**Kick-off: two-tier serving bar cart**

Our customers serve drinks at home in rooms furnished in the classical Italian inlaid style. They want a small cart that brings glasses and bottles to the guests and then stands as a side table. We plan 3,000 a year.

**Size and looks**
- Footprint no more than 650 x 650 mm, handle included. Empty mass no more than 10 kg.
- Top surface 600 to 750 mm above the floor; hand height 650 to 850 mm.
- Black, deep blue and gold, with a shaped outline. No fastenings may show on the top surface.

**Load**
- Each tier carries 10 kg, spread evenly, and sags less than 1 mm.
- The lower tier keeps three 750 ml bottles upright on the move. They measure up to 85 mm across and 350 mm tall, and lift straight out.
- Whatever holds the bottles survives one being set down on its edge with 50 N.
- A glass that slides on the top is stopped on the three sides away from the user.

**Moving**
- It goes in any direction without being turned first, on hard indoor floors. Fully loaded, it rolls with 15 N or less.
- The handle bears a 100 N push with the cart held fast. Users will also lift one end of the loaded cart by the handle to cross a threshold.
- Empty, it stays upright on a 10 degree slope, whichever way it faces.

**Living with it**
- Indoor use. Spilled drinks are wiped off and must not mark or swell it.
- It comes apart by hand for flat packing.

Processes and suppliers are open.

## Design

## What the cart has to survive

Full load is 20 kg on about 8 kg of cart, so 28 kg or 275 N. Three cases size the joints:

- **Threshold lift.** The far casters are the pivot: 275 × 157 / 436 ≈ 100 N up at the grip, with the load spread evenly.
- **Held push.** 100 N horizontally at the grip, which the frame must take without bracing.
- **Clumsy bottle.** 50 N down on the outer rim of the bottle holder.

## Design decisions

**1. Four corner legs.** A central column would take the held push as 100 N × 568 mm = 57 Nm in one joint in a thin board, and would stand among the bottles. Four legs fixed at both ends see 25 N × 243 mm = 6.1 Nm each. They stand 314 mm apart both ways, and a swung caster stays just within the shelf's edge. An apron would stiffen them further but would crowd the bottles, so full-diameter drums at the leg ends resist the sway.

**2. Veneered MDF shelves.** Solid wood 546 mm wide moves about 0.3% for each 1% of moisture; a 4% swing is over 6 mm, enough to crack a lacquer film. I use 18 mm MDF with a 0.6 mm dyed maple burl veneer. As a 400 mm wide strip over the 444 mm diagonal between legs, it sags about 0.2 mm under 100 N. Both shelves share one outline: bulging sides, hollows and blunt corners. The bulges give the rails room to bow outwards.

**3. Blind leg joints in the top.** A bolt from above would show. Flanged M8 inserts go into 14 mm deep holes from below, leaving 4 mm of board under the veneer. The 6.1 Nm, over a 13 mm lever, pulls 470 N. The insert's thread shears at about π × 14 × 12 × 2.5 MPa = 1.3 kN. The leg's end bears on the flange, so tightening doesn't draw the insert out.

**4. A lower shelf clamped between leg and foot.** A stud from each leg passes through the shelf into an M8 insert in the foot. Turning the foot by hand squeezes the shelf. A 100 N push held by two casters gives 50 N × 142 mm = 7.1 Nm at each of those feet. Over 13 mm that pulls 550 N on the insert; even at the MDF's shear strength its thread would hold π × 14 × 19 × 2.5 MPa = 2.1 kN, and beech is stronger. Legs, feet and grip are beech, turned and lacquered black.

**5. A raised grip on two arms.** A fourth rail can't double as the handle: 100 N in the middle of a straight 5 mm rod over 330 mm gives about 670 MPa, and it would yield. A beech grip stands 63 mm above the shelf, with 48 mm clear under its thickest part. Two S-shaped zinc arms carry it, 258 mm apart. Tied together by the grip, neither can turn about its single screw.

**6. Spigots into the board.** The threshold lift puts 50 N × 88 mm = 4.4 Nm on each arm, and up to 8.8 Nm on one arm with the hand beside it. MDF bears about 10 MPa. A cast 11.7 mm spigot goes through the shelf and spreads the moment over its thickness, but if it takes everything it presses 7 MPa, and 14 MPa beside the hand. The arm's foot is therefore 25 mm wide, like the washer below, and can carry the larger moment alone: 32 × 8800 / (π × 25³) ≈ 6 MPa, before the screw's clamping. A 17 mm foot would press 18 MPa. The spigot ends 0.2 mm short of the underside, so the washer pinches the shelf and then stops on metal. The bottle pillars are clamped the same way, but on 14 mm feet, so their 9.7 mm spigots take the moment: 50 N × 115 mm / 2 = 2.9 Nm each, or about 5.5 MPa.

**7. Three rings for the bottles.** Recesses in the shelf could be only 14 mm deep, too shallow for a 350 mm bottle. One zinc frame has three 91 mm rings, 72.5 mm above the shelf, on two brass pillars. Bottles stand on the shelf; the rings only limit sliding and tilting. The shelves are 486 mm apart, so a 350 mm bottle lifts clear of the rings. A rib under each ring stiffens it. I leave out a pillar under the middle ring and accept some spring there.

**8. Bowed brass rails on three sides.** Each is a 5 mm rod with its axis 20 mm above the face, held in blind holes in two turned posts. Epoxy stops the bow from swinging down.

**9. Four swivel casters.** Two fixed wheels would stop the cart from moving sideways. Twin 50 mm wheels with 20 mm of trail follow any push and scrub little as they swivel. Each is rated for 30 kg, more than the whole loaded cart.

## Making 3,000 a year

- **Shelves:** press the veneer on oversize, then drill and rout board and veneer as one, so the face runs flush into the moulding. Edge and underside are sprayed black; clear polyester covers face and moulding without a break. The 65 mm hollows admit a large cutter.
- **Legs, feet, grip:** CNC turned with the grain along the axis, drilled where needed, sealed and lacquered.
- **Arms and bottle frame:** zinc die castings, brass plated and lacquered. Each arm parts in its middle plane; the frame parts flat. Tooling is shared over thousands of castings.
- **Posts, pillars, caps:** turned from free-cutting brass C360.
- **Rails:** CNC bent from ductile brass C260, polished and lacquered.
- **Bought:** casters and sockets, inserts, hanger bolts, screws and washers.

## Assembly, top downwards

1. Drive four inserts with epoxy into the underside of the top.
2. Put posts and epoxy on the rail ends and screw them down while wet. Each bow cures on a 17.5 mm block.
3. Join grip and arms with epoxy, bed the spigots in the top and screw them from below while wet. The shelf is the jig.
4. Drive hanger bolts into the legs, and screw the legs into the top.
5. Bed and screw the pillars in the lower shelf, lay the bottle frame on them and tighten the caps.
6. Lift the lower shelf over the leg studs, holder on the handle side.
7. Fit inserts and caster sockets to the feet, turn the feet on and push in the casters.

Machine threads get a weak thread locker.

## Check against the brief

| Target | Verdict |
|---|---|
| Footprint 650 x 650 mm | Met: 567 x 546 mm |
| Mass 10 kg | Met: about 8 kg, of which each shelf is 0.22 m² × 18.6 mm × 750 kg/m³ ≈ 3 kg |
| Top surface 600–750 mm | Met: 665 mm |
| Hand height 650–850 mm | Met: 728 mm at the grip's axis |
| Colours, shaped outline, no fastenings on top | Met: black paint, blue veneer and brass; bulged sides; every screw enters the top from below |
| 10 kg a tier, sag under 1 mm | Met by calculation: about 0.2 mm at first, 0.6 mm if creep triples it |
| Three bottles, 85 x 350 mm | Size met: 91 mm bores, 486 mm between shelves. Upright: missed for slim bottles, which can stay leaning after a dead stop; to be tested for wide ones |
| 50 N on the holder's edge | To be tested; I expect about 6 mm of spring, and yield at about twice the load |
| Glasses stopped on three sides | Missed for tall glasses, which can tip over the low rail in a dead stop; low ones are stopped. Taller posts must carry a second rail; its height has to be tested with full glasses |
| Any direction | Met: all casters swivel 360 degrees |
| Rolls with 15 N | To be tested; at 3% rolling resistance, 275 N needs about 8 N |
| 100 N push, threshold lift | Met by calculation with the hand at mid-grip: 55 MPa in the arm's neck, where zinc yields at about 210 MPa; 10.5 MPa in the grip, where beech breaks at about 100 MPa; joints as above. To be tested with the hand beside one arm, which nearly doubles that arm's load; its 25 mm foot can carry that alone at 6 MPa |
| Upright at 10 degrees | Met by calculation: wheels turned inwards stand 137 mm from the centre; less 25 mm allowed for the handle's weight, 112 / 410 gives 15 degrees |
| Spills | To be tested; epoxy or sealer closes the board in the holes |
| Apart by hand | Legs and feet unscrew; release of the thread locker by hand to be tested. Handle and holder stay on, so each tier packs about 100 mm high; the brief sets no limit for that |

**Weak spots**

- If the casters jam, a push at the grip tips the cart at 78 × 137 / 728 ≈ 15 N empty and 52 N loaded. Leaning on the grip can tip it empty at under 75 N. The shelves' corners must reach farther out, with legs and casters under them, and the grip must come in above the casters. How far has to be worked out for all sides, with mass and sag; the threshold lift grows, but on shorter arms.
- There is no brake; only rolling friction keeps it parked. Two casters need brakes, but only with the wider stance: a braked cart tips instead of rolling.
- The rings sit low, so a slim bottle can stay leaning after a dead stop. Longer pillars must raise them, within the 486 − 350 = 136 mm a tall bottle leaves; height and spring to be tested.
- The handle side has no rail, and the rails are not handholds.

**Open points**, not yet in the model that follows; all hold up its release:

- Safety: stance, place of the grip, brakes
- Brief: second rail, ring height

design.py (build123d, millimetres) builds the pieces and their assembly, and ends with product, the parts list, where each made piece names the folder of its shop programs. Its other words: bodies: what moves as one, the first standing still; joins: how the copies of a body hold; joints: a tree, each at 0 in the pose drawn; rolls: how it runs on the floor; order: each copy with the way it comes from, and how far; show: about six seconds of the product at work; along: threaded on before the wire is fixed; carries: the load of its use; yearly: how many are made in a year; spec: the ratings, loads, sizes and flows of such a product.

FILE: design.py
"""Two-tier serving trolley. The handle and the bottle holder stand on the +x side."""
from itertools import pairwise
from math import asin, atan2, cos, dist, radians, sin, tan

from build123d import *


# Shelves. The outline runs round arcs (x, y, radius); a negative radius is a hollow.
BOARD = 18  # MDF, sold with a balancing foil on its underside
VENEER = 0.6  # dyed face veneer, pressed onto the blank before it is routed
PANEL = BOARD + VENEER
CROWN, HOLLOW, TIP = (155, 0, 118), (280, 152, -65), (201.5, 167.5, 14)
EDGE_R, COVE_R, STEP_IN, STEP_DOWN = 5, 1.5, 8, 7  # moulded edge: a quarter round that sweeps into a bullnose
LEG_AT = 157
INSERT_D, INSERT_FLANGE_D, INSERT_FLANGE_T = 14, 16, 1  # flanged screw-in inserts M8
INSERT_L, INSERT_HOLE, INSERT_DEPTH = 13, 11, 14  # under the top shelf
SPOT_D = INSERT_FLANGE_D + 1  # the spot face stops an insert with its flange flush
CLEAR_M4, CLEAR_M8 = 4.5, 9  # ISO 273 medium clearance holes
BRACKET_HOLE, PILLAR_HOLE, SPIGOT_PLAY = 12, 10, 0.3  # spigots pass the handle's and the holder's moments into the board
SPIGOT_L = PANEL - 0.2  # a washer pinches the shelf by the rest, and then bears on the spigot
POST_WASHER, PILLAR_WASHER, BRACKET_WASHER = (12, 4.3, 1), (20, 4.3, 1.5), (25, 5.3, 1.5)  # outside, bore, thickness
POST_SCREW, PILLAR_SCREW, BRACKET_SCREW = (4, 30, 8, 3.1), (4, 8, 8, 3.1), (5, 30, 9.5, 3.7)  # thread, length, head, its height

# Legs and feet. A turning is rows of (height, radius there, radius of the curve); a negative curve is a cove, 0 a corner.
LEG_L = 486
LEG_HALF = [(0, 0, 0), (1, 16, 1), (23, 16, 9), (34, 10.5, -3), (42, 10.5, -4), (57, 16, 18), (72, 10.5, -4), (81, 10.5, -4),
            (91, 15, 8), (103, 9.5, -6), (103, 9.5, -280), (175, 15, 180), (175, 15, 45), (198, 10, -4), (201, 10, -3.5),
            (211, 15, 8), (221, 10.5, -4), (228, 10.5, -4), (LEG_L / 2, 16, 18)]
FOOT_L = 82
FOOT = [(0, 0, 0), (5, 14, 5), (8, 14, 8), (17, 11, -4), (20, 11, -4), (35, 16, 18), (50, 11, -4),
        (FOOT_L - 21, 16, 9), (FOOT_L - 1, 16, 1), (FOOT_L, 0, 0)]
STUD_D, PILOT_D, PILOT_DEPTH = 8, 6, 40
HANGER_IN, HANGER_OUT, FOOT_BOLT_OUT = 38, 12, 32  # hanger bolts: in the leg, above it and below it
FOOT_INSERT_L, FOOT_INSERT_HOLE, FOOT_INSERT_DEPTH = 20, 12, 22

# Gallery rails and their posts
RAIL_D, RAIL_H, RAIL_RISE, RAIL_SLOPE = 5, 20, 56, 28
RAIL_END_R, RAIL_CROWN_R = 70, 100
POST_OUT, POST_ALONG, BALL_R = 190, 165, 6
RAIL_HOLE, RAIL_PAST = 5.1, 2.5  # the blind hole's floor lies past the ball's centre
RAIL_PLAY = 0.5  # at each end
POST = [(0, 0, 0), (0, 6, 0), (0.8, 6, 0), (3.8, 4, -1), (5.6, 4.9, 0.7), (7.2, 4.3, -0.8), (10.2, 5.7, 2.2), (14.2, 3.5, -1.2),
        (RAIL_H, BALL_R, BALL_R), (RAIL_H + BALL_R, 0, 0)]
POST_TAP = (4, 12, 3.3, 14.5)  # M4: diameter, depth, tap drill, its depth

# Handle
BRACKET_OUT, BRACKET_ALONG = 191, 129
GRIP_OUT, GRIP_UP = 88, 63  # from the bracket's foot
ARM = [(-3, 18.5), (10, 16.5), (21, 21), (31, 32.5), (40.5, 47.5), (50.5, 60), (62, 67), (73, 68), (80, 67)]
ARM_WIDTHS, ARM_T = (10.5, 11.5, 11, 10, 10, 9, 8, 7.5), 6
FLUTE_DEPTH = 1
PEARLS_AT = (0.14, 0.18, 0.22, 0.26, 0.3, 0.34, 0.66, 0.7, 0.74, 0.78, 0.82)  # the arm's relief, at these parts of its length
RIBS_AT, KNOTS_AT = (0.46, 0.5, 0.54), ((0.4, 3.6), (0.59, -3.2))  # the knots lie so far off the middle
PEARL, RIB, KNOT, RIB_SLANT = (2.1, 3.2), (3.6, 1.5), (2.8, 3.7), 40  # ovals: radius, half height
SPIGOT_R, SPIGOT_BORE, SPIGOT_DRAFT, SPIGOT_ROOT = (BRACKET_HOLE - SPIGOT_PLAY) / 2, 7, 0.3, 0.3
SPIGOT = [(0, 0, 0), (0, SPIGOT_BORE / 2, 0), (-SPIGOT_L, SPIGOT_BORE / 2 + SPIGOT_DRAFT, 0), (-SPIGOT_L, SPIGOT_R - SPIGOT_DRAFT, 0),
          (-SPIGOT_ROOT, SPIGOT_R, -SPIGOT_ROOT)]  # a sleeve round the screw
BRACKET_FOOT = [*SPIGOT, (0, 12.5, 0), (1.2, 12.5, 0), (7, 4.8, -4), (15.5, 5.2, 5), (20.5, 0, 0)]
SCROLL_AT, SCROLL_R, SCROLL_W, SCROLL_T = (-3, 19.5), 7, 4.5, 8
SCROLL_FROM, SCROLL_TURN, SCROLL_WEB = 65, 225, 6.6
LEAF_AT, LEAF_TURN, LEAF = (81, 70.5), 25, (3.6, 8)
CUP_R, CUP_IN, CUP_OUT, CUP_DRAFT = 10, 5, 12, 0.2
CUP = [(-CUP_IN, 0, 0), (-CUP_IN, CUP_R - CUP_DRAFT, 0), (0, CUP_R, 0), (CUP_OUT - 7, CUP_R - CUP_DRAFT, 6.8), (CUP_OUT, 0, 0)]
GATE_OUT, GATE = CUP_R + 0.1, (1, 3, 1.8)  # land on the cup at which the gate is trimmed
CUP_BORE, CUP_DEPTH, TENON_D, TENON_L = 14.3, 12, 14, 11.5
CUP_FLOOR = CUP_DEPTH - CUP_IN
CUP_ROOM = [(-CUP_IN, 0, 0), (-CUP_IN, CUP_BORE / 2 + CUP_DRAFT, 0), (CUP_FLOOR - 1, CUP_BORE / 2, 1), (CUP_FLOOR, 0, 0)]
BRACKET_TAP = (5, 12, 4.2, 16)  # M5 in the foot
SHOULDER = BRACKET_ALONG - CUP_IN
GRIP_HALF = [(0, 15, 29), (20, 8.7, -3), (43, 14.5, 44), (43, 14.5, 140), (97, 8, -80), (97, 8, -8), (111, 12.5, 15), (SHOULDER, 8, 0)]

# Bottle holder
RING_BORE, RING_WIRE, BAND_R, BAND_H = 91, 3.8, 52.6, 1.5
KEEL_R, KEEL_W, KEEL_DEPTH = 49, 2.6, 4.8  # stiffening rib under each ring
WEB, WEB_DEPTH = (6, 13), 3.5  # joins the ribs where two rings meet
BEAD_CIRCLE, BEAD_R, BEADS = 51, 2.1, 68
HOLDER_OUT, RING_ALONG, MIDDLE_OUT = 123, 80, 66
EYE_ALONG, EYE_D, EYE_T = 137, 12, 5
NECK_ALONG, NECK_R = 132.5, 4.5  # from eye to ring
LINK = [(54.5, 78), (61, 62), (76, 53.5)]  # C-scroll between two rings
LINK_D, LINK_BALL = 3.4, 3
LUG_OUT, LUG = 54, (6, 5.5, 2.6)  # on the middle ring
PILLAR_H = 70
PILLAR_SPIGOT_R = (PILLAR_HOLE - SPIGOT_PLAY) / 2
PILLAR = [(-SPIGOT_L, 0, 0), (-SPIGOT_L, PILLAR_SPIGOT_R - 0.5, 0), (0.5 - SPIGOT_L, PILLAR_SPIGOT_R, 0), (0, PILLAR_SPIGOT_R, 0),
          (0, 7, 0), (1, 7, 0), (4, 3.3, -2), (PILLAR_H - 4, 3.3, -2), (PILLAR_H - 1.5, 5, 0), (PILLAR_H, 5, 0), (PILLAR_H, 0, 0)]
PILLAR_TAP = (4, 9, 3.3, 12)  # M4 in both ends
CAP_R, CAP_H, CAP_EDGE = 4.5, 4.5, 1.5
SLOT_W, SLOT_DEPTH = 1.2, 1.2  # for a screwdriver
SHANK_D, CAP_SHANK, CAP_THREAD = 4, 12, 9  # M4

# Casters, bought
WHEEL_D, WHEEL_W, WHEEL_GAP, TRAIL = 50, 14, 15, 20
GUARD_R, GUARD_T, GUARD_W, HOOD_T, HOOD_W = 28.5, 2, 41, 0.5, 35
SLEEVE_D, SLEEVE_TOP, COLLAR_T, AXLE_D = 14, 55.5, 3, 6
STEM_D, STEM_L, STEM_IN = 8, 22, 18  # standard 8 mm push-in stem
SOCKET_D, SOCKET_L, SOCKET_FLANGE_D, SOCKET_FLANGE_T = 11, 23, 18, 1.5
SOCKET_DEPTH, SOCKET_BORE = SOCKET_L + 1, STEM_D + 0.1
BARB_D, BARB_L, BARBS_AT = 11.7, 3, (6, 12, 18)  # the socket's barbs bite into the foot
GRIP_RING_D, GRIP_RING_W, GRIP_RING_AT = 8.2, 2.5, 17  # the stem's split ring, as squeezed
TRAILS = (-74, -74, -74, -35)  # the way each caster trails

# Levels above the floor
FOOT_Z = SLEEVE_TOP + COLLAR_T + SOCKET_FLANGE_T
LOWER_Z = FOOT_Z + FOOT_L
LOWER_FACE = LOWER_Z + PANEL
FRAME_Z = LOWER_FACE + PILLAR_H + EYE_T / 2
TOP_Z = LOWER_FACE + LEG_L
TOP_FACE = TOP_Z + PANEL

# Places in plan
LEGS = [(LEG_AT, LEG_AT), (-LEG_AT, LEG_AT), (-LEG_AT, -LEG_AT), (LEG_AT, -LEG_AT)]
RAILS = [Rot(0, 0, a) * Pos(0, POST_OUT) for a in (0, 90, 180)]
POSTS = [rail * Rot(0, 0, a) * Pos(-POST_ALONG, 0) for rail in RAILS for a in (0, 180)]
BRACKETS = [(BRACKET_OUT, -BRACKET_ALONG), (BRACKET_OUT, BRACKET_ALONG)]
PILLARS = [(HOLDER_OUT, -EYE_ALONG), (HOLDER_OUT, EYE_ALONG)]
CASTERS = [Pos(*p) * Rot(0, 0, a) for p, a in zip(LEGS, TRAILS)]
TOP_HOLES = {CLEAR_M4: [(p.position.X, p.position.Y) for p in POSTS], BRACKET_HOLE: BRACKETS}
LOWER_HOLES = {CLEAR_M8: LEGS, PILLAR_HOLE: PILLARS}
UP = (Align.CENTER, Align.CENTER, Align.MIN)
DOWN = (Align.CENTER, Align.CENTER, Align.MAX)


def tangents(arcs):
    """The straight runs (start, end, way) that link arcs (x, y, radius) like a belt; a positive radius turns left."""
    runs = []
    for (x0, y0, r0), (x1, y1, r1) in pairwise(arcs):
        heading = atan2(y1 - y0, x1 - x0) + asin(round((r0 - r1) / dist((x0, y0), (x1, y1)), 12))
        right = Vector(sin(heading), -cos(heading))
        runs.append((Vector(x0, y0) + right * r0, Vector(x1, y1) + right * r1, Vector(cos(heading), sin(heading))))
    return runs


def belt(arcs, closed=False):
    """The line along those runs and round the arcs between them."""
    runs = tangents(arcs + arcs[:1] * closed)
    with BuildLine() as line:
        for start, end, _ in runs:
            if start != end:
                Line(start, end)
        for (_, end, way), (start, _, _) in pairwise(runs + runs[:1] * closed):
            if start != end:
                TangentArc(end, start, tangent=way)
    return line.wire()


def centres(rows):
    """The arcs of a turning's rows."""
    return [(r - curve, z, curve) for z, r, curve in rows]


def turning(rows):
    """A solid turned about z."""
    with BuildPart() as part:
        with BuildSketch(Plane.XZ):
            make_face(belt(centres(rows), closed=True).edges())
        revolve(axis=Axis.Z)
    return part.part


def drilled(d, depth):
    """The room that a 118 degree drill leaves, from z = 0 upward."""
    return turning([(0, 0, 0), (0, d / 2, 0), (depth, d / 2, 0), (depth + d / 2 / tan(radians(59)), 0, 0)])


def tapped(d, thread, core, depth):
    """The room of a blind tapped hole, from z = 0 upward."""
    with BuildPart() as part:
        add(drilled(core, depth))
        Cylinder(d / 2, thread, align=UP)
    return part.part


def pearl(r, h):
    """An oval bead about z, of radius r and half height h."""
    with BuildPart() as part:
        with BuildSketch(Plane.XZ):
            Ellipse(r, h)
            split(bisect_by=Plane.YZ)
        revolve(axis=Axis.Z)
    return part.part


def pad(r, t):
    """A cast disc, t thick, with draft both ways from z = 0."""
    return turning([(-t / 2, 0, 0), (-t / 2, r - t / 8, 0), (0, r, 0), (t / 2, r - t / 8, 0), (t / 2, 0, 0)])


def shelf_arcs(inset=0):
    """The arcs of a shelf's outline, anticlockwise, so far inside its edge."""
    half = [HOLLOW, TIP]
    arcs = [CROWN, *half, *[(y, x, r) for x, y, r in half[::-1]]]
    for _ in range(3):
        arcs += [(-y, x, r) for x, y, r in arcs[-5:]]
    return [(x, y, r - inset) for x, y, r in arcs]


def shelf(holes, layer):
    """The pressed panel is moulded and drilled as one; its bottom layer is the board, its top layer the veneer."""
    with BuildPart() as part:
        with BuildSketch():
            make_face(belt(shelf_arcs(), closed=True).edges())
        extrude(amount=PANEL - STEP_DOWN)
        fillet(part.edges().filter_by(Plane.XY), EDGE_R)
        with BuildSketch(Plane.XY.offset(PANEL - STEP_DOWN)):
            make_face(belt(shelf_arcs(STEP_IN), closed=True).edges())
        extrude(amount=STEP_DOWN)
        fillet(part.edges().group_by(Axis.Z)[-1], EDGE_R)
        fillet(part.faces().filter_by(Plane.XY).sort_by(Axis.Z)[1].inner_wires().edges(), COVE_R)
        for d, places in holes.items():
            with Locations(*places):
                Hole(d / 2)
        split(bisect_by=Plane.XY.offset(BOARD), keep=layer)
    return part.part


def make_top_shelf():
    with BuildPart() as part:
        add(shelf(TOP_HOLES, Keep.BOTTOM))
        with Locations(*LEGS):
            Cylinder(INSERT_HOLE / 2, INSERT_DEPTH, align=UP, mode=Mode.SUBTRACT)
            Cylinder(SPOT_D / 2, INSERT_FLANGE_T, align=UP, mode=Mode.SUBTRACT)
    return part.part


def make_lower_shelf():
    return shelf(LOWER_HOLES, Keep.BOTTOM)


def make_top_veneer():
    return shelf(TOP_HOLES, Keep.TOP)


def make_lower_veneer():
    return shelf(LOWER_HOLES, Keep.TOP)


LEG = LEG_HALF + [(LEG_L - z, r, curve) for z, r, curve in LEG_HALF[-2::-1]]


def make_leg():
    with BuildPart() as part:
        add(turning(LEG))
        with Locations(Pos(), Pos(0, 0, LEG_L) * Rot(180, 0, 0)):
            add(drilled(PILOT_D, PILOT_DEPTH), mode=Mode.SUBTRACT)
    return part.part


def make_foot():
    with BuildPart() as part:
        add(turning(FOOT))
        add(drilled(SOCKET_D, SOCKET_DEPTH), mode=Mode.SUBTRACT)
        with Locations(Pos(0, 0, FOOT_L) * Rot(180, 0, 0)):
            add(drilled(FOOT_INSERT_HOLE, FOOT_INSERT_DEPTH), mode=Mode.SUBTRACT)
            Cylinder(SPOT_D / 2, INSERT_FLANGE_T, align=UP, mode=Mode.SUBTRACT)
    return part.part


GRIP_END = SHOULDER + TENON_L
GRIP_UPPER = GRIP_HALF + [(SHOULDER, TENON_D / 2, 0), (GRIP_END - 1, TENON_D / 2, 0), (GRIP_END, TENON_D / 2 - 1, 0), (GRIP_END, 0, 0)]
GRIP = [(-z, r, curve) for z, r, curve in GRIP_UPPER[:0:-1]] + GRIP_UPPER


def make_grip():
    return turning(GRIP)


# The rail's straight lengths follow from its rise and slope.
RAIL_SLANT = (RAIL_RISE - (RAIL_END_R + RAIL_CROWN_R) * (1 - cos(radians(RAIL_SLOPE)))) / sin(radians(RAIL_SLOPE))
RAIL_BOW = (RAIL_END_R + RAIL_CROWN_R) * sin(radians(RAIL_SLOPE)) + RAIL_SLANT * cos(radians(RAIL_SLOPE))
RAIL_END = POST_ALONG + RAIL_PAST - RAIL_PLAY


def make_rail():
    path = belt([(-RAIL_END, 0, 0), (-RAIL_BOW, RAIL_END_R, RAIL_END_R), (0, RAIL_RISE - RAIL_CROWN_R, -RAIL_CROWN_R),
                 (RAIL_BOW, RAIL_END_R, RAIL_END_R), (RAIL_END, 0, 0)])
    with BuildPart() as part:
        with BuildSketch(Plane.YZ.offset(-RAIL_END)):
            Circle(RAIL_D / 2)
        sweep(path=path)
    return part.part


def make_post():
    with BuildPart() as part:
        add(turning(POST))
        add(tapped(*POST_TAP), mode=Mode.SUBTRACT)
        with Locations(Pos(-RAIL_PAST, 0, RAIL_H) * Rot(0, -90, 0) * Pos(0, 0, -2 * BALL_R)):
            add(drilled(RAIL_HOLE, 2 * BALL_R), mode=Mode.SUBTRACT)
    return part.part


def arm_section(width):
    """Across the arm: two rolls, with a flute between them on both sides."""
    w, t = width / 2, ARM_T / 2
    with BuildSketch() as sketch:
        with BuildLine():
            for side in (1, -1):
                Spline((w, 0), (0.62 * w, side * t), (0, side * (t - FLUTE_DEPTH)), (-0.62 * w, side * t), (-w, 0),
                       tangents=[(-0.06, side), (-0.06, -side)])
        make_face()
    return sketch.face()


def bracket_casting(left):
    """A bracket before its hole. The arm lies in the parting plane z = 0; the cup opens toward -z, on the left one toward +z."""
    spine = Spline(*ARM)
    across = lambda u: Plane(spine @ u, x_dir=Vector(0, 0, 1).cross(spine % u), z_dir=spine % u)
    scroll = Pos(*SCROLL_AT) * Rot(0, 0, SCROLL_FROM)
    with BuildPart() as part:
        loft([across(k / (len(ARM_WIDTHS) - 1)) * arm_section(w) for k, w in enumerate(ARM_WIDTHS)])
        add(turning(BRACKET_FOOT), rotation=(-90, 0, 0))
        # the scroll over the foot, with its web and lip
        with BuildSketch(scroll * Plane.XZ.location):
            with Locations((SCROLL_R, 0)):
                Ellipse(SCROLL_W / 2, SCROLL_T / 2)
        revolve(axis=Axis(SCROLL_AT, (0, 0, 1)), revolution_arc=SCROLL_TURN)
        add(scroll * pad(SCROLL_R, SCROLL_WEB))
        add(scroll * Pos(SCROLL_R, 0) * pearl(SCROLL_W / 2 + 0.3, SCROLL_T / 2 + 0.3))
        # relief on both sides of the arm
        add([Pos(spine @ u) * pearl(*PEARL) for u in PEARLS_AT])
        add([across(u).location * Rot(0, RIB_SLANT, 0) * pearl(*RIB) for u in RIBS_AT])
        add([Pos(across(u).from_local_coords((side, 0))) * pearl(*KNOT) for u, side in KNOTS_AT])
        # the cup for the grip, with a leaf on it
        add(Pos(*LEAF_AT) * Rot(0, 0, LEAF_TURN) * Rot(0, 90, 0) * pearl(*LEAF))
        with Locations(Pos(GRIP_OUT, GRIP_UP) * Rot(180 * left, 0, 0)):
            add(turning(CUP))
            add(turning(CUP_ROOM), mode=Mode.SUBTRACT)
            with Locations((GATE_OUT, 0)):
                Box(*GATE, align=(Align.MAX, Align.CENTER, Align.CENTER))
    return part.part


def bracket(left):
    with BuildPart() as part:
        add(bracket_casting(left))
        add(tapped(*BRACKET_TAP), rotation=(-90, 0, 0), mode=Mode.SUBTRACT)
    return part.part


def make_right_bracket():
    return bracket(left=False)


def make_left_bracket():
    return bracket(left=True)


def make_bottle_frame():
    """Three rings, each a plain wire inside a beaded band; parted at z = 0."""
    rings = [(0, -RING_ALONG), (MIDDLE_OUT, 0), (0, RING_ALONG)]
    eyes, necks = [(0, -EYE_ALONG), (0, EYE_ALONG)], [(0, -NECK_ALONG), (0, NECK_ALONG)]
    lug = (MIDDLE_OUT + LUG_OUT, 0)
    links = [[(x, side * y) for x, y in LINK] for side in (1, -1)]
    curls = [end for link in links for end in link[::2]]
    wire_r = (RING_BORE + RING_WIRE) / 2
    with BuildPart() as ring:
        with BuildSketch(Plane.XZ):
            with Locations((wire_r, 0)):
                Circle(RING_WIRE / 2)
            Polygon((wire_r - 1.5, 0), (KEEL_R - KEEL_W / 2, -KEEL_DEPTH), (KEEL_R + KEEL_W / 2, -KEEL_DEPTH),
                    (BAND_R, 0), (BAND_R - 0.8, BAND_H), (wire_r, BAND_H), align=None)
        revolve(axis=Axis.Z)
    with BuildPart() as part:
        with Locations(*rings):
            add(ring.part)
        with BuildSketch():
            for side in (1, -1):
                way = Vector(MIDDLE_OUT, -side * RING_ALONG)
                with Locations(Plane((MIDDLE_OUT / 2, side * RING_ALONG / 2, 0), x_dir=way, z_dir=(0, 0, 1))):
                    Rectangle(*WEB)
        extrude(amount=-WEB_DEPTH, taper=5)
        for link in links:
            with BuildLine() as path:
                ThreePointArc(*link)
            with BuildSketch(Plane(path.line @ 0, z_dir=path.line % 0)):
                Circle(LINK_D / 2)
            sweep()
        with Locations(*curls):
            Sphere(LINK_BALL)
        with Locations(*necks):
            add(pad(NECK_R, EYE_T))
        with Locations(*eyes):
            add(pad(EYE_D / 2, EYE_T))
            Cone(CLEAR_M4 / 2 + 0.1, CLEAR_M4 / 2, EYE_T, mode=Mode.SUBTRACT)
        with Locations(lug):
            Box(*LUG)
        # the beads stop short of whatever joins a ring
        taken = [(p, BAND_R) for p in rings] + [(p, NECK_R) for p in necks] + [(p, LINK_BALL) for p in [*curls, lug]]
        beads = [Pos(p) * Rot(0, 0, 360 * k / BEADS) * Pos(BEAD_CIRCLE, 0) for p in rings for k in range(BEADS)]
        with Locations(*[b for b in beads if sum((b.position - Vector(p)).length < r + BEAD_R + 0.1 for p, r in taken) == 1]):
            Sphere(BEAD_R, rotation=(0, 0, 180))
    return part.part


def make_pillar():
    with BuildPart() as part:
        add(turning(PILLAR))
        with Locations(Pos(0, 0, -SPIGOT_L), Pos(0, 0, PILLAR_H) * Rot(180, 0, 0)):
            add(tapped(*PILLAR_TAP), mode=Mode.SUBTRACT)
    return part.part


CAP = [(-CAP_SHANK, 0, 0), (-CAP_SHANK, SHANK_D / 2 - 0.5, 0), (0.5 - CAP_SHANK, SHANK_D / 2, 0), (0, SHANK_D / 2, 0),
       (0, CAP_R, 0), (CAP_H - CAP_EDGE, CAP_R, CAP_EDGE), (CAP_H, 0, 0)]

def make_pillar_cap():
    with BuildPart() as part:
        add(turning(CAP))
        with Locations((0, 0, CAP_H)):
            Box(3 * CAP_R, SLOT_W, SLOT_DEPTH, align=DOWN, mode=Mode.SUBTRACT)
    return part.part


# Bought parts. A caster's origin is on the floor under its stem; it trails toward +x.
AXLE = Plane.XZ.shift_origin((TRAIL, 0, WHEEL_D / 2))


def make_caster_stem():
    with BuildPart() as part:
        with Locations((0, 0, SLEEVE_TOP)):
            Cylinder(STEM_D / 2, STEM_IN, align=DOWN)
            Cylinder(SLEEVE_D / 2, COLLAR_T, align=UP)
            Cylinder(STEM_D / 2, COLLAR_T + STEM_L, align=UP)
        with Locations((0, 0, FOOT_Z + GRIP_RING_AT)):
            Cylinder(GRIP_RING_D / 2, GRIP_RING_W)
    return part.part

def guard(inner, outer, width):
    """Half a ring over the wheels."""
    with BuildPart() as part:
        with BuildSketch(AXLE):
            Circle(outer)
            Circle(inner, mode=Mode.SUBTRACT)
            split(bisect_by=Plane.ZX)
        extrude(amount=width / 2, both=True)
    return part.part


def make_caster_body():
    with BuildPart() as part:
        add(guard(GUARD_R - GUARD_T, GUARD_R, GUARD_W))
        add(guard(AXLE_D, GUARD_R - GUARD_T, WHEEL_GAP / 2))
        with Locations((0, 0, SLEEVE_TOP)):
            Cylinder(SLEEVE_D / 2, SLEEVE_TOP - WHEEL_D / 2, align=DOWN)
            Cylinder(STEM_D / 2 + 0.1, STEM_IN + 0.5, align=DOWN, mode=Mode.SUBTRACT)
        with Locations(AXLE):
            Cylinder(AXLE_D + 1, WHEEL_GAP - 0.6)
            Hole(AXLE_D / 2 + 0.1)
    return part.part


def make_caster_hood():
    with BuildPart() as part:
        add(guard(GUARD_R, GUARD_R + HOOD_T, HOOD_W))
        Cylinder(SLEEVE_D / 2, SLEEVE_TOP, align=UP, mode=Mode.SUBTRACT)
    return part.part


def make_caster_wheels():
    inner, outer, r = WHEEL_GAP / 2, WHEEL_GAP / 2 + WHEEL_W, WHEEL_D / 2
    half = [(inner, AXLE_D / 2, 0), (inner, r, 0), (outer - 3, r, 2), (outer, r - 4, 0), (outer + 1, 0, 0)]
    with BuildPart() as part:
        with Locations(AXLE):
            add(turning([(-z, r, curve) for z, r, curve in half[::-1]] + half))
    return part.part


def make_caster_socket():
    with BuildPart() as part:
        Cylinder(SOCKET_FLANGE_D / 2, SOCKET_FLANGE_T, align=DOWN)
        Cylinder(SOCKET_D / 2, SOCKET_L, align=UP)
        with Locations(*[(0, 0, z) for z in BARBS_AT]):
            Cone(BARB_D / 2, SOCKET_D / 2, BARB_L, align=UP)
        Hole(SOCKET_BORE / 2)
    return part.part


def make_washer(outside, bore, thickness):
    with BuildPart() as part:
        Cylinder(outside / 2, thickness, align=UP)
        Hole(bore / 2)
    return part.part


def make_insert(length):
    with BuildPart() as part:
        Cylinder(INSERT_FLANGE_D / 2, INSERT_FLANGE_T, align=UP)
        Cylinder(INSERT_D / 2, length, align=UP)
        Hole(STUD_D / 2)
    return part.part


def make_hanger_bolt(out):
    """Wood thread under z = 0, machine thread above."""
    r = STUD_D / 2
    return turning([(-HANGER_IN, 0, 0), (2 - HANGER_IN, r - 1.5, 0), (4 - HANGER_IN, r, 0), (out - 1, r, 0), (out, r - 1, 0), (out, 0, 0)])


def make_screw(d, length, head_d, head_h):
    """ISO 7045 pan head."""
    with BuildPart() as part:
        Cylinder(head_d / 2, head_h, align=UP)
        fillet(part.edges().sort_by(Axis.Z)[-1], head_h / 2)
        Cylinder(d / 2, length, align=DOWN)
        with Locations((0, 0, head_h)):
            for turn in (0, 90):
                Box(d, d / 5, head_h, rotation=(0, 0, turn), mode=Mode.SUBTRACT)
    return part.part


if __name__ == "__main__":
    leg, foot, rail, post, pillar, cap = make_leg(), make_foot(), make_rail(), make_post(), make_pillar(), make_pillar_cap()
    stem, body, hood, wheels = make_caster_stem(), make_caster_body(), make_caster_hood(), make_caster_wheels()
    insert, foot_insert, socket = make_insert(INSERT_L), make_insert(FOOT_INSERT_L), make_caster_socket()
    hanger, foot_bolt = make_hanger_bolt(HANGER_OUT), make_hanger_bolt(FOOT_BOLT_OUT)
    post_washer, pillar_washer, bracket_washer = make_washer(*POST_WASHER), make_washer(*PILLAR_WASHER), make_washer(*BRACKET_WASHER)
    post_screw, pillar_screw, bracket_screw = make_screw(*POST_SCREW), make_screw(*PILLAR_SCREW), make_screw(*BRACKET_SCREW)
    under = Rot(180, 0, 0)
    assembly = Compound(children=[
        Pos(0, 0, TOP_Z) * make_top_shelf(),  # Top shelf-1
        Pos(0, 0, TOP_Z) * make_top_veneer(),  # Top veneer-1
        Pos(0, 0, LOWER_Z) * make_lower_shelf(),  # Lower shelf-1
        Pos(0, 0, LOWER_Z) * make_lower_veneer(),  # Lower veneer-1
        *[Pos(*p, LOWER_FACE) * leg for p in LEGS],  # Leg
        *[Pos(*p, FOOT_Z) * foot for p in LEGS],  # Foot
        *[Pos(*p, TOP_Z) * insert for p in LEGS],  # Insert
        *[Pos(*p, TOP_Z) * hanger for p in LEGS],  # Hanger bolt
        *[Pos(*p, LOWER_Z) * under * foot_insert for p in LEGS],  # Foot insert
        *[Pos(*p, LOWER_FACE) * under * foot_bolt for p in LEGS],  # Foot bolt
        *[Pos(0, 0, TOP_FACE + RAIL_H) * p * rail for p in RAILS],  # Rail
        *[Pos(0, 0, TOP_FACE) * p * post for p in POSTS],  # Post
        *[Pos(0, 0, TOP_Z) * p * under * post_washer for p in POSTS],  # Post washer
        *[Pos(0, 0, TOP_Z - POST_WASHER[2]) * p * under * post_screw for p in POSTS],  # Post screw
        Pos(*BRACKETS[0], TOP_FACE) * Rot(90, 0, 0) * make_right_bracket(),  # Right bracket-1
        Pos(*BRACKETS[1], TOP_FACE) * Rot(90, 0, 0) * make_left_bracket(),  # Left bracket-1
        Pos(BRACKET_OUT + GRIP_OUT, 0, TOP_FACE + GRIP_UP) * Rot(90, 0, 0) * make_grip(),  # Grip-1
        *[Pos(*p, TOP_Z) * under * bracket_washer for p in BRACKETS],  # Bracket washer
        *[Pos(*p, TOP_Z - BRACKET_WASHER[2]) * under * bracket_screw for p in BRACKETS],  # Bracket screw
        *[Pos(*p, LOWER_FACE) * pillar for p in PILLARS],  # Pillar
        Pos(HOLDER_OUT, 0, FRAME_Z) * make_bottle_frame(),  # Bottle frame-1
        *[Pos(*p, FRAME_Z + EYE_T / 2) * cap for p in PILLARS],  # Pillar cap
        *[Pos(*p, LOWER_Z) * under * pillar_washer for p in PILLARS],  # Pillar washer
        *[Pos(*p, LOWER_Z - PILLAR_WASHER[2]) * under * pillar_screw for p in PILLARS],  # Pillar screw
        *[Pos(*p, FOOT_Z) * socket for p in LEGS],  # Caster socket
        *[p * stem for p in CASTERS],  # Caster stem
        *[p * body for p in CASTERS],  # Caster body
        *[p * hood for p in CASTERS],  # Caster hood
        *[p * wheels for p in CASTERS],  # Caster wheels
    ])


def copies(name, count):
    return [f"{name}-{k + 1}" for k in range(count)]


def thread(d, pitch, z0, z1, male=True):
    return {"male": male, "d": d, "pitch": pitch, "from": [0, 0, z0], "to": [0, 0, z1]}


def insert_threads(length):
    return [thread(INSERT_D, -3, INSERT_FLANGE_T, length), thread(STUD_D, 1.25, 0, length, False)]


def hanger_threads(out):
    return [thread(STUD_D, 1.25, 0, out), thread(STUD_D, -3.6, 0, -HANGER_IN)]


def above(travel, *names):
    return {"put": list(names), "from": [0, 0, 1], "travel": travel}


def below(travel, *names):
    return {"put": list(names), "from": [0, 0, -1], "travel": travel}


FOUR = (1, 2, 3, 4)
CASTER = "twin-wheel hooded caster 50 mm, 8 mm grip-ring stem, 30 kg"
BLACK, BLUE = "#0c0c0e paint", "#1b4668 varnish"
PLATED = {"material": "steel", "finish": "zinc steel"}
BRACKET_THREAD = [{"male": False, "d": 5, "pitch": 0.8, "from": [0, 0, 0], "to": [0, BRACKET_TAP[1], 0]}]

product = {
    "name": "Two-tier serving trolley",
    "yearly": 3000,
    "pieces": {
        "Top shelf": {"folder": "top_shelf", "material": "MDF", "finish": BLACK},
        "Lower shelf": {"folder": "lower_shelf", "material": "MDF", "finish": BLACK},
        "Top veneer": {"folder": "top_veneer", "material": "maple", "finish": BLUE},
        "Lower veneer": {"folder": "lower_veneer", "material": "maple", "finish": BLUE},
        "Leg": {"folder": "leg", "material": "beech", "finish": BLACK},
        "Foot": {"folder": "foot", "material": "beech", "finish": BLACK},
        "Grip": {"folder": "grip", "material": "beech", "finish": BLACK},
        "Rail": {"folder": "rail", "material": "brass C260", "finish": "brass"},
        "Post": {"folder": "post", "material": "brass C360", "finish": "brass", "threads": [thread(4, 0.7, 0, POST_TAP[1], False)]},
        "Right bracket": {"folder": "right_bracket", "material": "zinc", "finish": "brass", "threads": BRACKET_THREAD},
        "Left bracket": {"folder": "left_bracket", "material": "zinc", "finish": "brass", "threads": BRACKET_THREAD},
        "Bottle frame": {"folder": "bottle_frame", "material": "zinc", "finish": "brass"},
        "Pillar": {"folder": "pillar", "material": "brass C360", "finish": "brass",
                   "threads": [thread(4, 0.7, -SPIGOT_L, PILLAR_TAP[1] - SPIGOT_L, False), thread(4, 0.7, PILLAR_H, PILLAR_H - PILLAR_TAP[1], False)]},
        "Pillar cap": {"folder": "pillar_cap", "material": "brass C360", "finish": "brass", "threads": [thread(4, 0.7, -CAP_SHANK, CAP_THREAD - CAP_SHANK)]},
        "Insert": {"bought": "flanged screw-in insert for wood M8 x 13", "material": "zinc", "finish": "zinc steel", "threads": insert_threads(INSERT_L)},
        "Foot insert": {"bought": "flanged screw-in insert for wood M8 x 20", "material": "zinc", "finish": "zinc steel", "threads": insert_threads(FOOT_INSERT_L)},
        "Hanger bolt": {"bought": "hanger bolt M8 x 50", **PLATED, "threads": hanger_threads(HANGER_OUT)},
        "Foot bolt": {"bought": "hanger bolt M8 x 70", **PLATED, "threads": hanger_threads(FOOT_BOLT_OUT)},
        # All machine threads go in with a weak thread locker, which is not listed as a join
        "Post washer": {"bought": "ISO 7093 large washer M4", **PLATED},
        "Post screw": {"bought": "ISO7045 M4x30"},
        "Bracket washer": {"bought": "penny washer M5 x 25 x 1.5", **PLATED},
        "Bracket screw": {"bought": "ISO7045 M5x30"},
        "Pillar washer": {"bought": "penny washer M4 x 20 x 1.5", **PLATED},
        "Pillar screw": {"bought": "ISO7045 M4x8"},
        "Caster socket": {"bought": "barbed caster socket for an 8 mm stem and an 11 mm hole", "material": "PA6", "finish": "black plastic"},
        "Caster stem": {"bought": CASTER, **PLATED},
        "Caster body": {"bought": CASTER, "material": "PA6", "finish": "black plastic"},
        "Caster hood": {"bought": CASTER, "material": "steel", "finish": "brass"},
        "Caster wheels": {"bought": CASTER, "material": "PA6", "finish": "black plastic", "grams": 30},
    },
    "bodies": {
        "frame": ["Top shelf-1"],
        **{f"caster {k}": [f"Caster body-{k}", f"Caster hood-{k}"] for k in FOUR},
        **{f"wheels {k}": [f"Caster wheels-{k}"] for k in FOUR},
    },
    "joins": [
        ["Top veneer-1", "Top shelf-1", "glue"],
        ["Lower veneer-1", "Lower shelf-1", "glue"],
        # Slow epoxy beds the inserts, the spigots, the grip's tenons and the rails' ends, and seals the board round the spigots.
        *[[f"Insert-{k}", "Top shelf-1", "glue"] for k in FOUR],
        *[[f"{side} bracket-1", other, "glue"] for side in ("Right", "Left") for other in ("Grip-1", "Top shelf-1")],
        *[[pillar, "Lower shelf-1", "glue"] for pillar in copies("Pillar", 2)],
        *[[f"Rail-{k // 2 + 1}", f"Post-{k + 1}", "glue"] for k in range(6)],
        *[[f"Caster socket-{k}", f"Foot-{k}", "press"] for k in FOUR],  # barbed
        *[[f"Caster stem-{k}", f"Caster socket-{k}", "press"] for k in FOUR],  # a split ring holds by friction and pulls out by hand
    ],
    "joints": [
        *[{"name": f"swivel {k}", "type": "hinge", "on": "frame", "moves": f"caster {k}", "at": [*p, SLEEVE_TOP], "axis": [0, 0, 1]} for k, p in zip(FOUR, LEGS)],
        *[{"name": f"wheel {k}", "type": "hinge", "on": f"caster {k}", "moves": f"wheels {k}", "at": (p * AXLE.location).position, "axis": Plane(p).y_dir}
          for k, p in zip(FOUR, CASTERS)],
    ],
    "rolls": {"along": -Plane(CASTERS[0]).x_dir, "wheels": [[f"wheel {k}", f"Caster wheels-{k}"] for k in FOUR]},
    "order": [
        {"put": ["Top shelf-1"]},
        above(10, "Top veneer-1"),  # pressed on before the shelf is routed and lacquered
        below(20, *copies("Insert", 4)),
        # Galleries and handle are screwed down while their epoxy is wet: the shelf is their jig, and each rail's bow cures on a gauge block.
        *[{"group": f"gallery {k + 1}", "steps": [
            {"put": [f"Rail-{k + 1}"]},
            {"put": [f"Post-{2 * k + 1}"], "from": -Plane(p).x_dir, "travel": 15},
            {"put": [f"Post-{2 * k + 2}"], "from": Plane(p).x_dir, "travel": 15}]} for k, p in enumerate(RAILS)],
        *[above(40, f"@gallery {k}") for k in (1, 2, 3)],
        below(15, *copies("Post washer", 6)),
        below(40, *copies("Post screw", 6)),
        {"group": "handle", "steps": [
            {"put": ["Grip-1"]},
            {"put": ["Right bracket-1"], "from": [0, -1, 0], "travel": 20},
            {"put": ["Left bracket-1"], "from": [0, 1, 0], "travel": 20}]},
        above(30, "@handle"),
        below(10, *copies("Bracket washer", 2)),
        below(40, *copies("Bracket screw", 2)),
        *[{"group": f"leg {k}", "steps": [{"put": [f"Leg-{k}"]}, above(50, f"Hanger bolt-{k}"), below(50, f"Foot bolt-{k}")]} for k in FOUR],
        *[below(20, f"@leg {k}") for k in FOUR],
        {"group": "lower tier", "steps": [
            {"put": ["Lower shelf-1"]},
            above(10, "Lower veneer-1"),
            above(30, *copies("Pillar", 2)),
            below(10, *copies("Pillar washer", 2)),
            below(20, *copies("Pillar screw", 2)),
            above(10, "Bottle frame-1"),
            above(20, *copies("Pillar cap", 2))]},
        below(150, "@lower tier"),
        *[{"group": f"foot {k}", "steps": [{"put": [f"Foot-{k}"]}, above(30, f"Foot insert-{k}"), below(30, f"Caster socket-{k}")]} for k in FOUR],
        *[below(20, f"@foot {k}") for k in FOUR],
        *[below(30, *[f"Caster {part}-{k}" for part in ("stem", "body", "hood", "wheels")]) for k in FOUR],
    ],
    "show": [
        {"move": {f"swivel {k}": TRAILS[0] - a for k, a in zip(FOUR, TRAILS)}, "seconds": 0.5},
        {"move": {"roll": 300}, "seconds": 2},
        {"move": {f"swivel {k}": TRAILS[0] - a + 180 for k, a in zip(FOUR, TRAILS)}, "seconds": 1},
        {"move": {"roll": 0}, "seconds": 2},
        {"move": {f"swivel {k}": 0 for k in FOUR}, "seconds": 1},
    ],
    "carries": [{"on": ["Top shelf-1"], "newtons": 100}, {"on": ["Lower shelf-1"], "newtons": 100}],
    "spec": {"size": [567, 546, 743], "grams": 8000, "loads": [
        {"on": "Grip-1", "newtons": 100, "way": [-1, 0, 0]},  # a proof load with the trolley held down; standing free, it tips or rolls first
        {"on": "Grip-1", "newtons": 100, "way": [0, 0, 1]},  # the loaded trolley lifted over a threshold
        {"on": "Bottle frame-1", "newtons": 50, "way": [0, 0, -1], "at": [HOLDER_OUT + MIDDLE_OUT + KEEL_R, 0, FRAME_Z]}]},  # a bottle set down on the rim
}
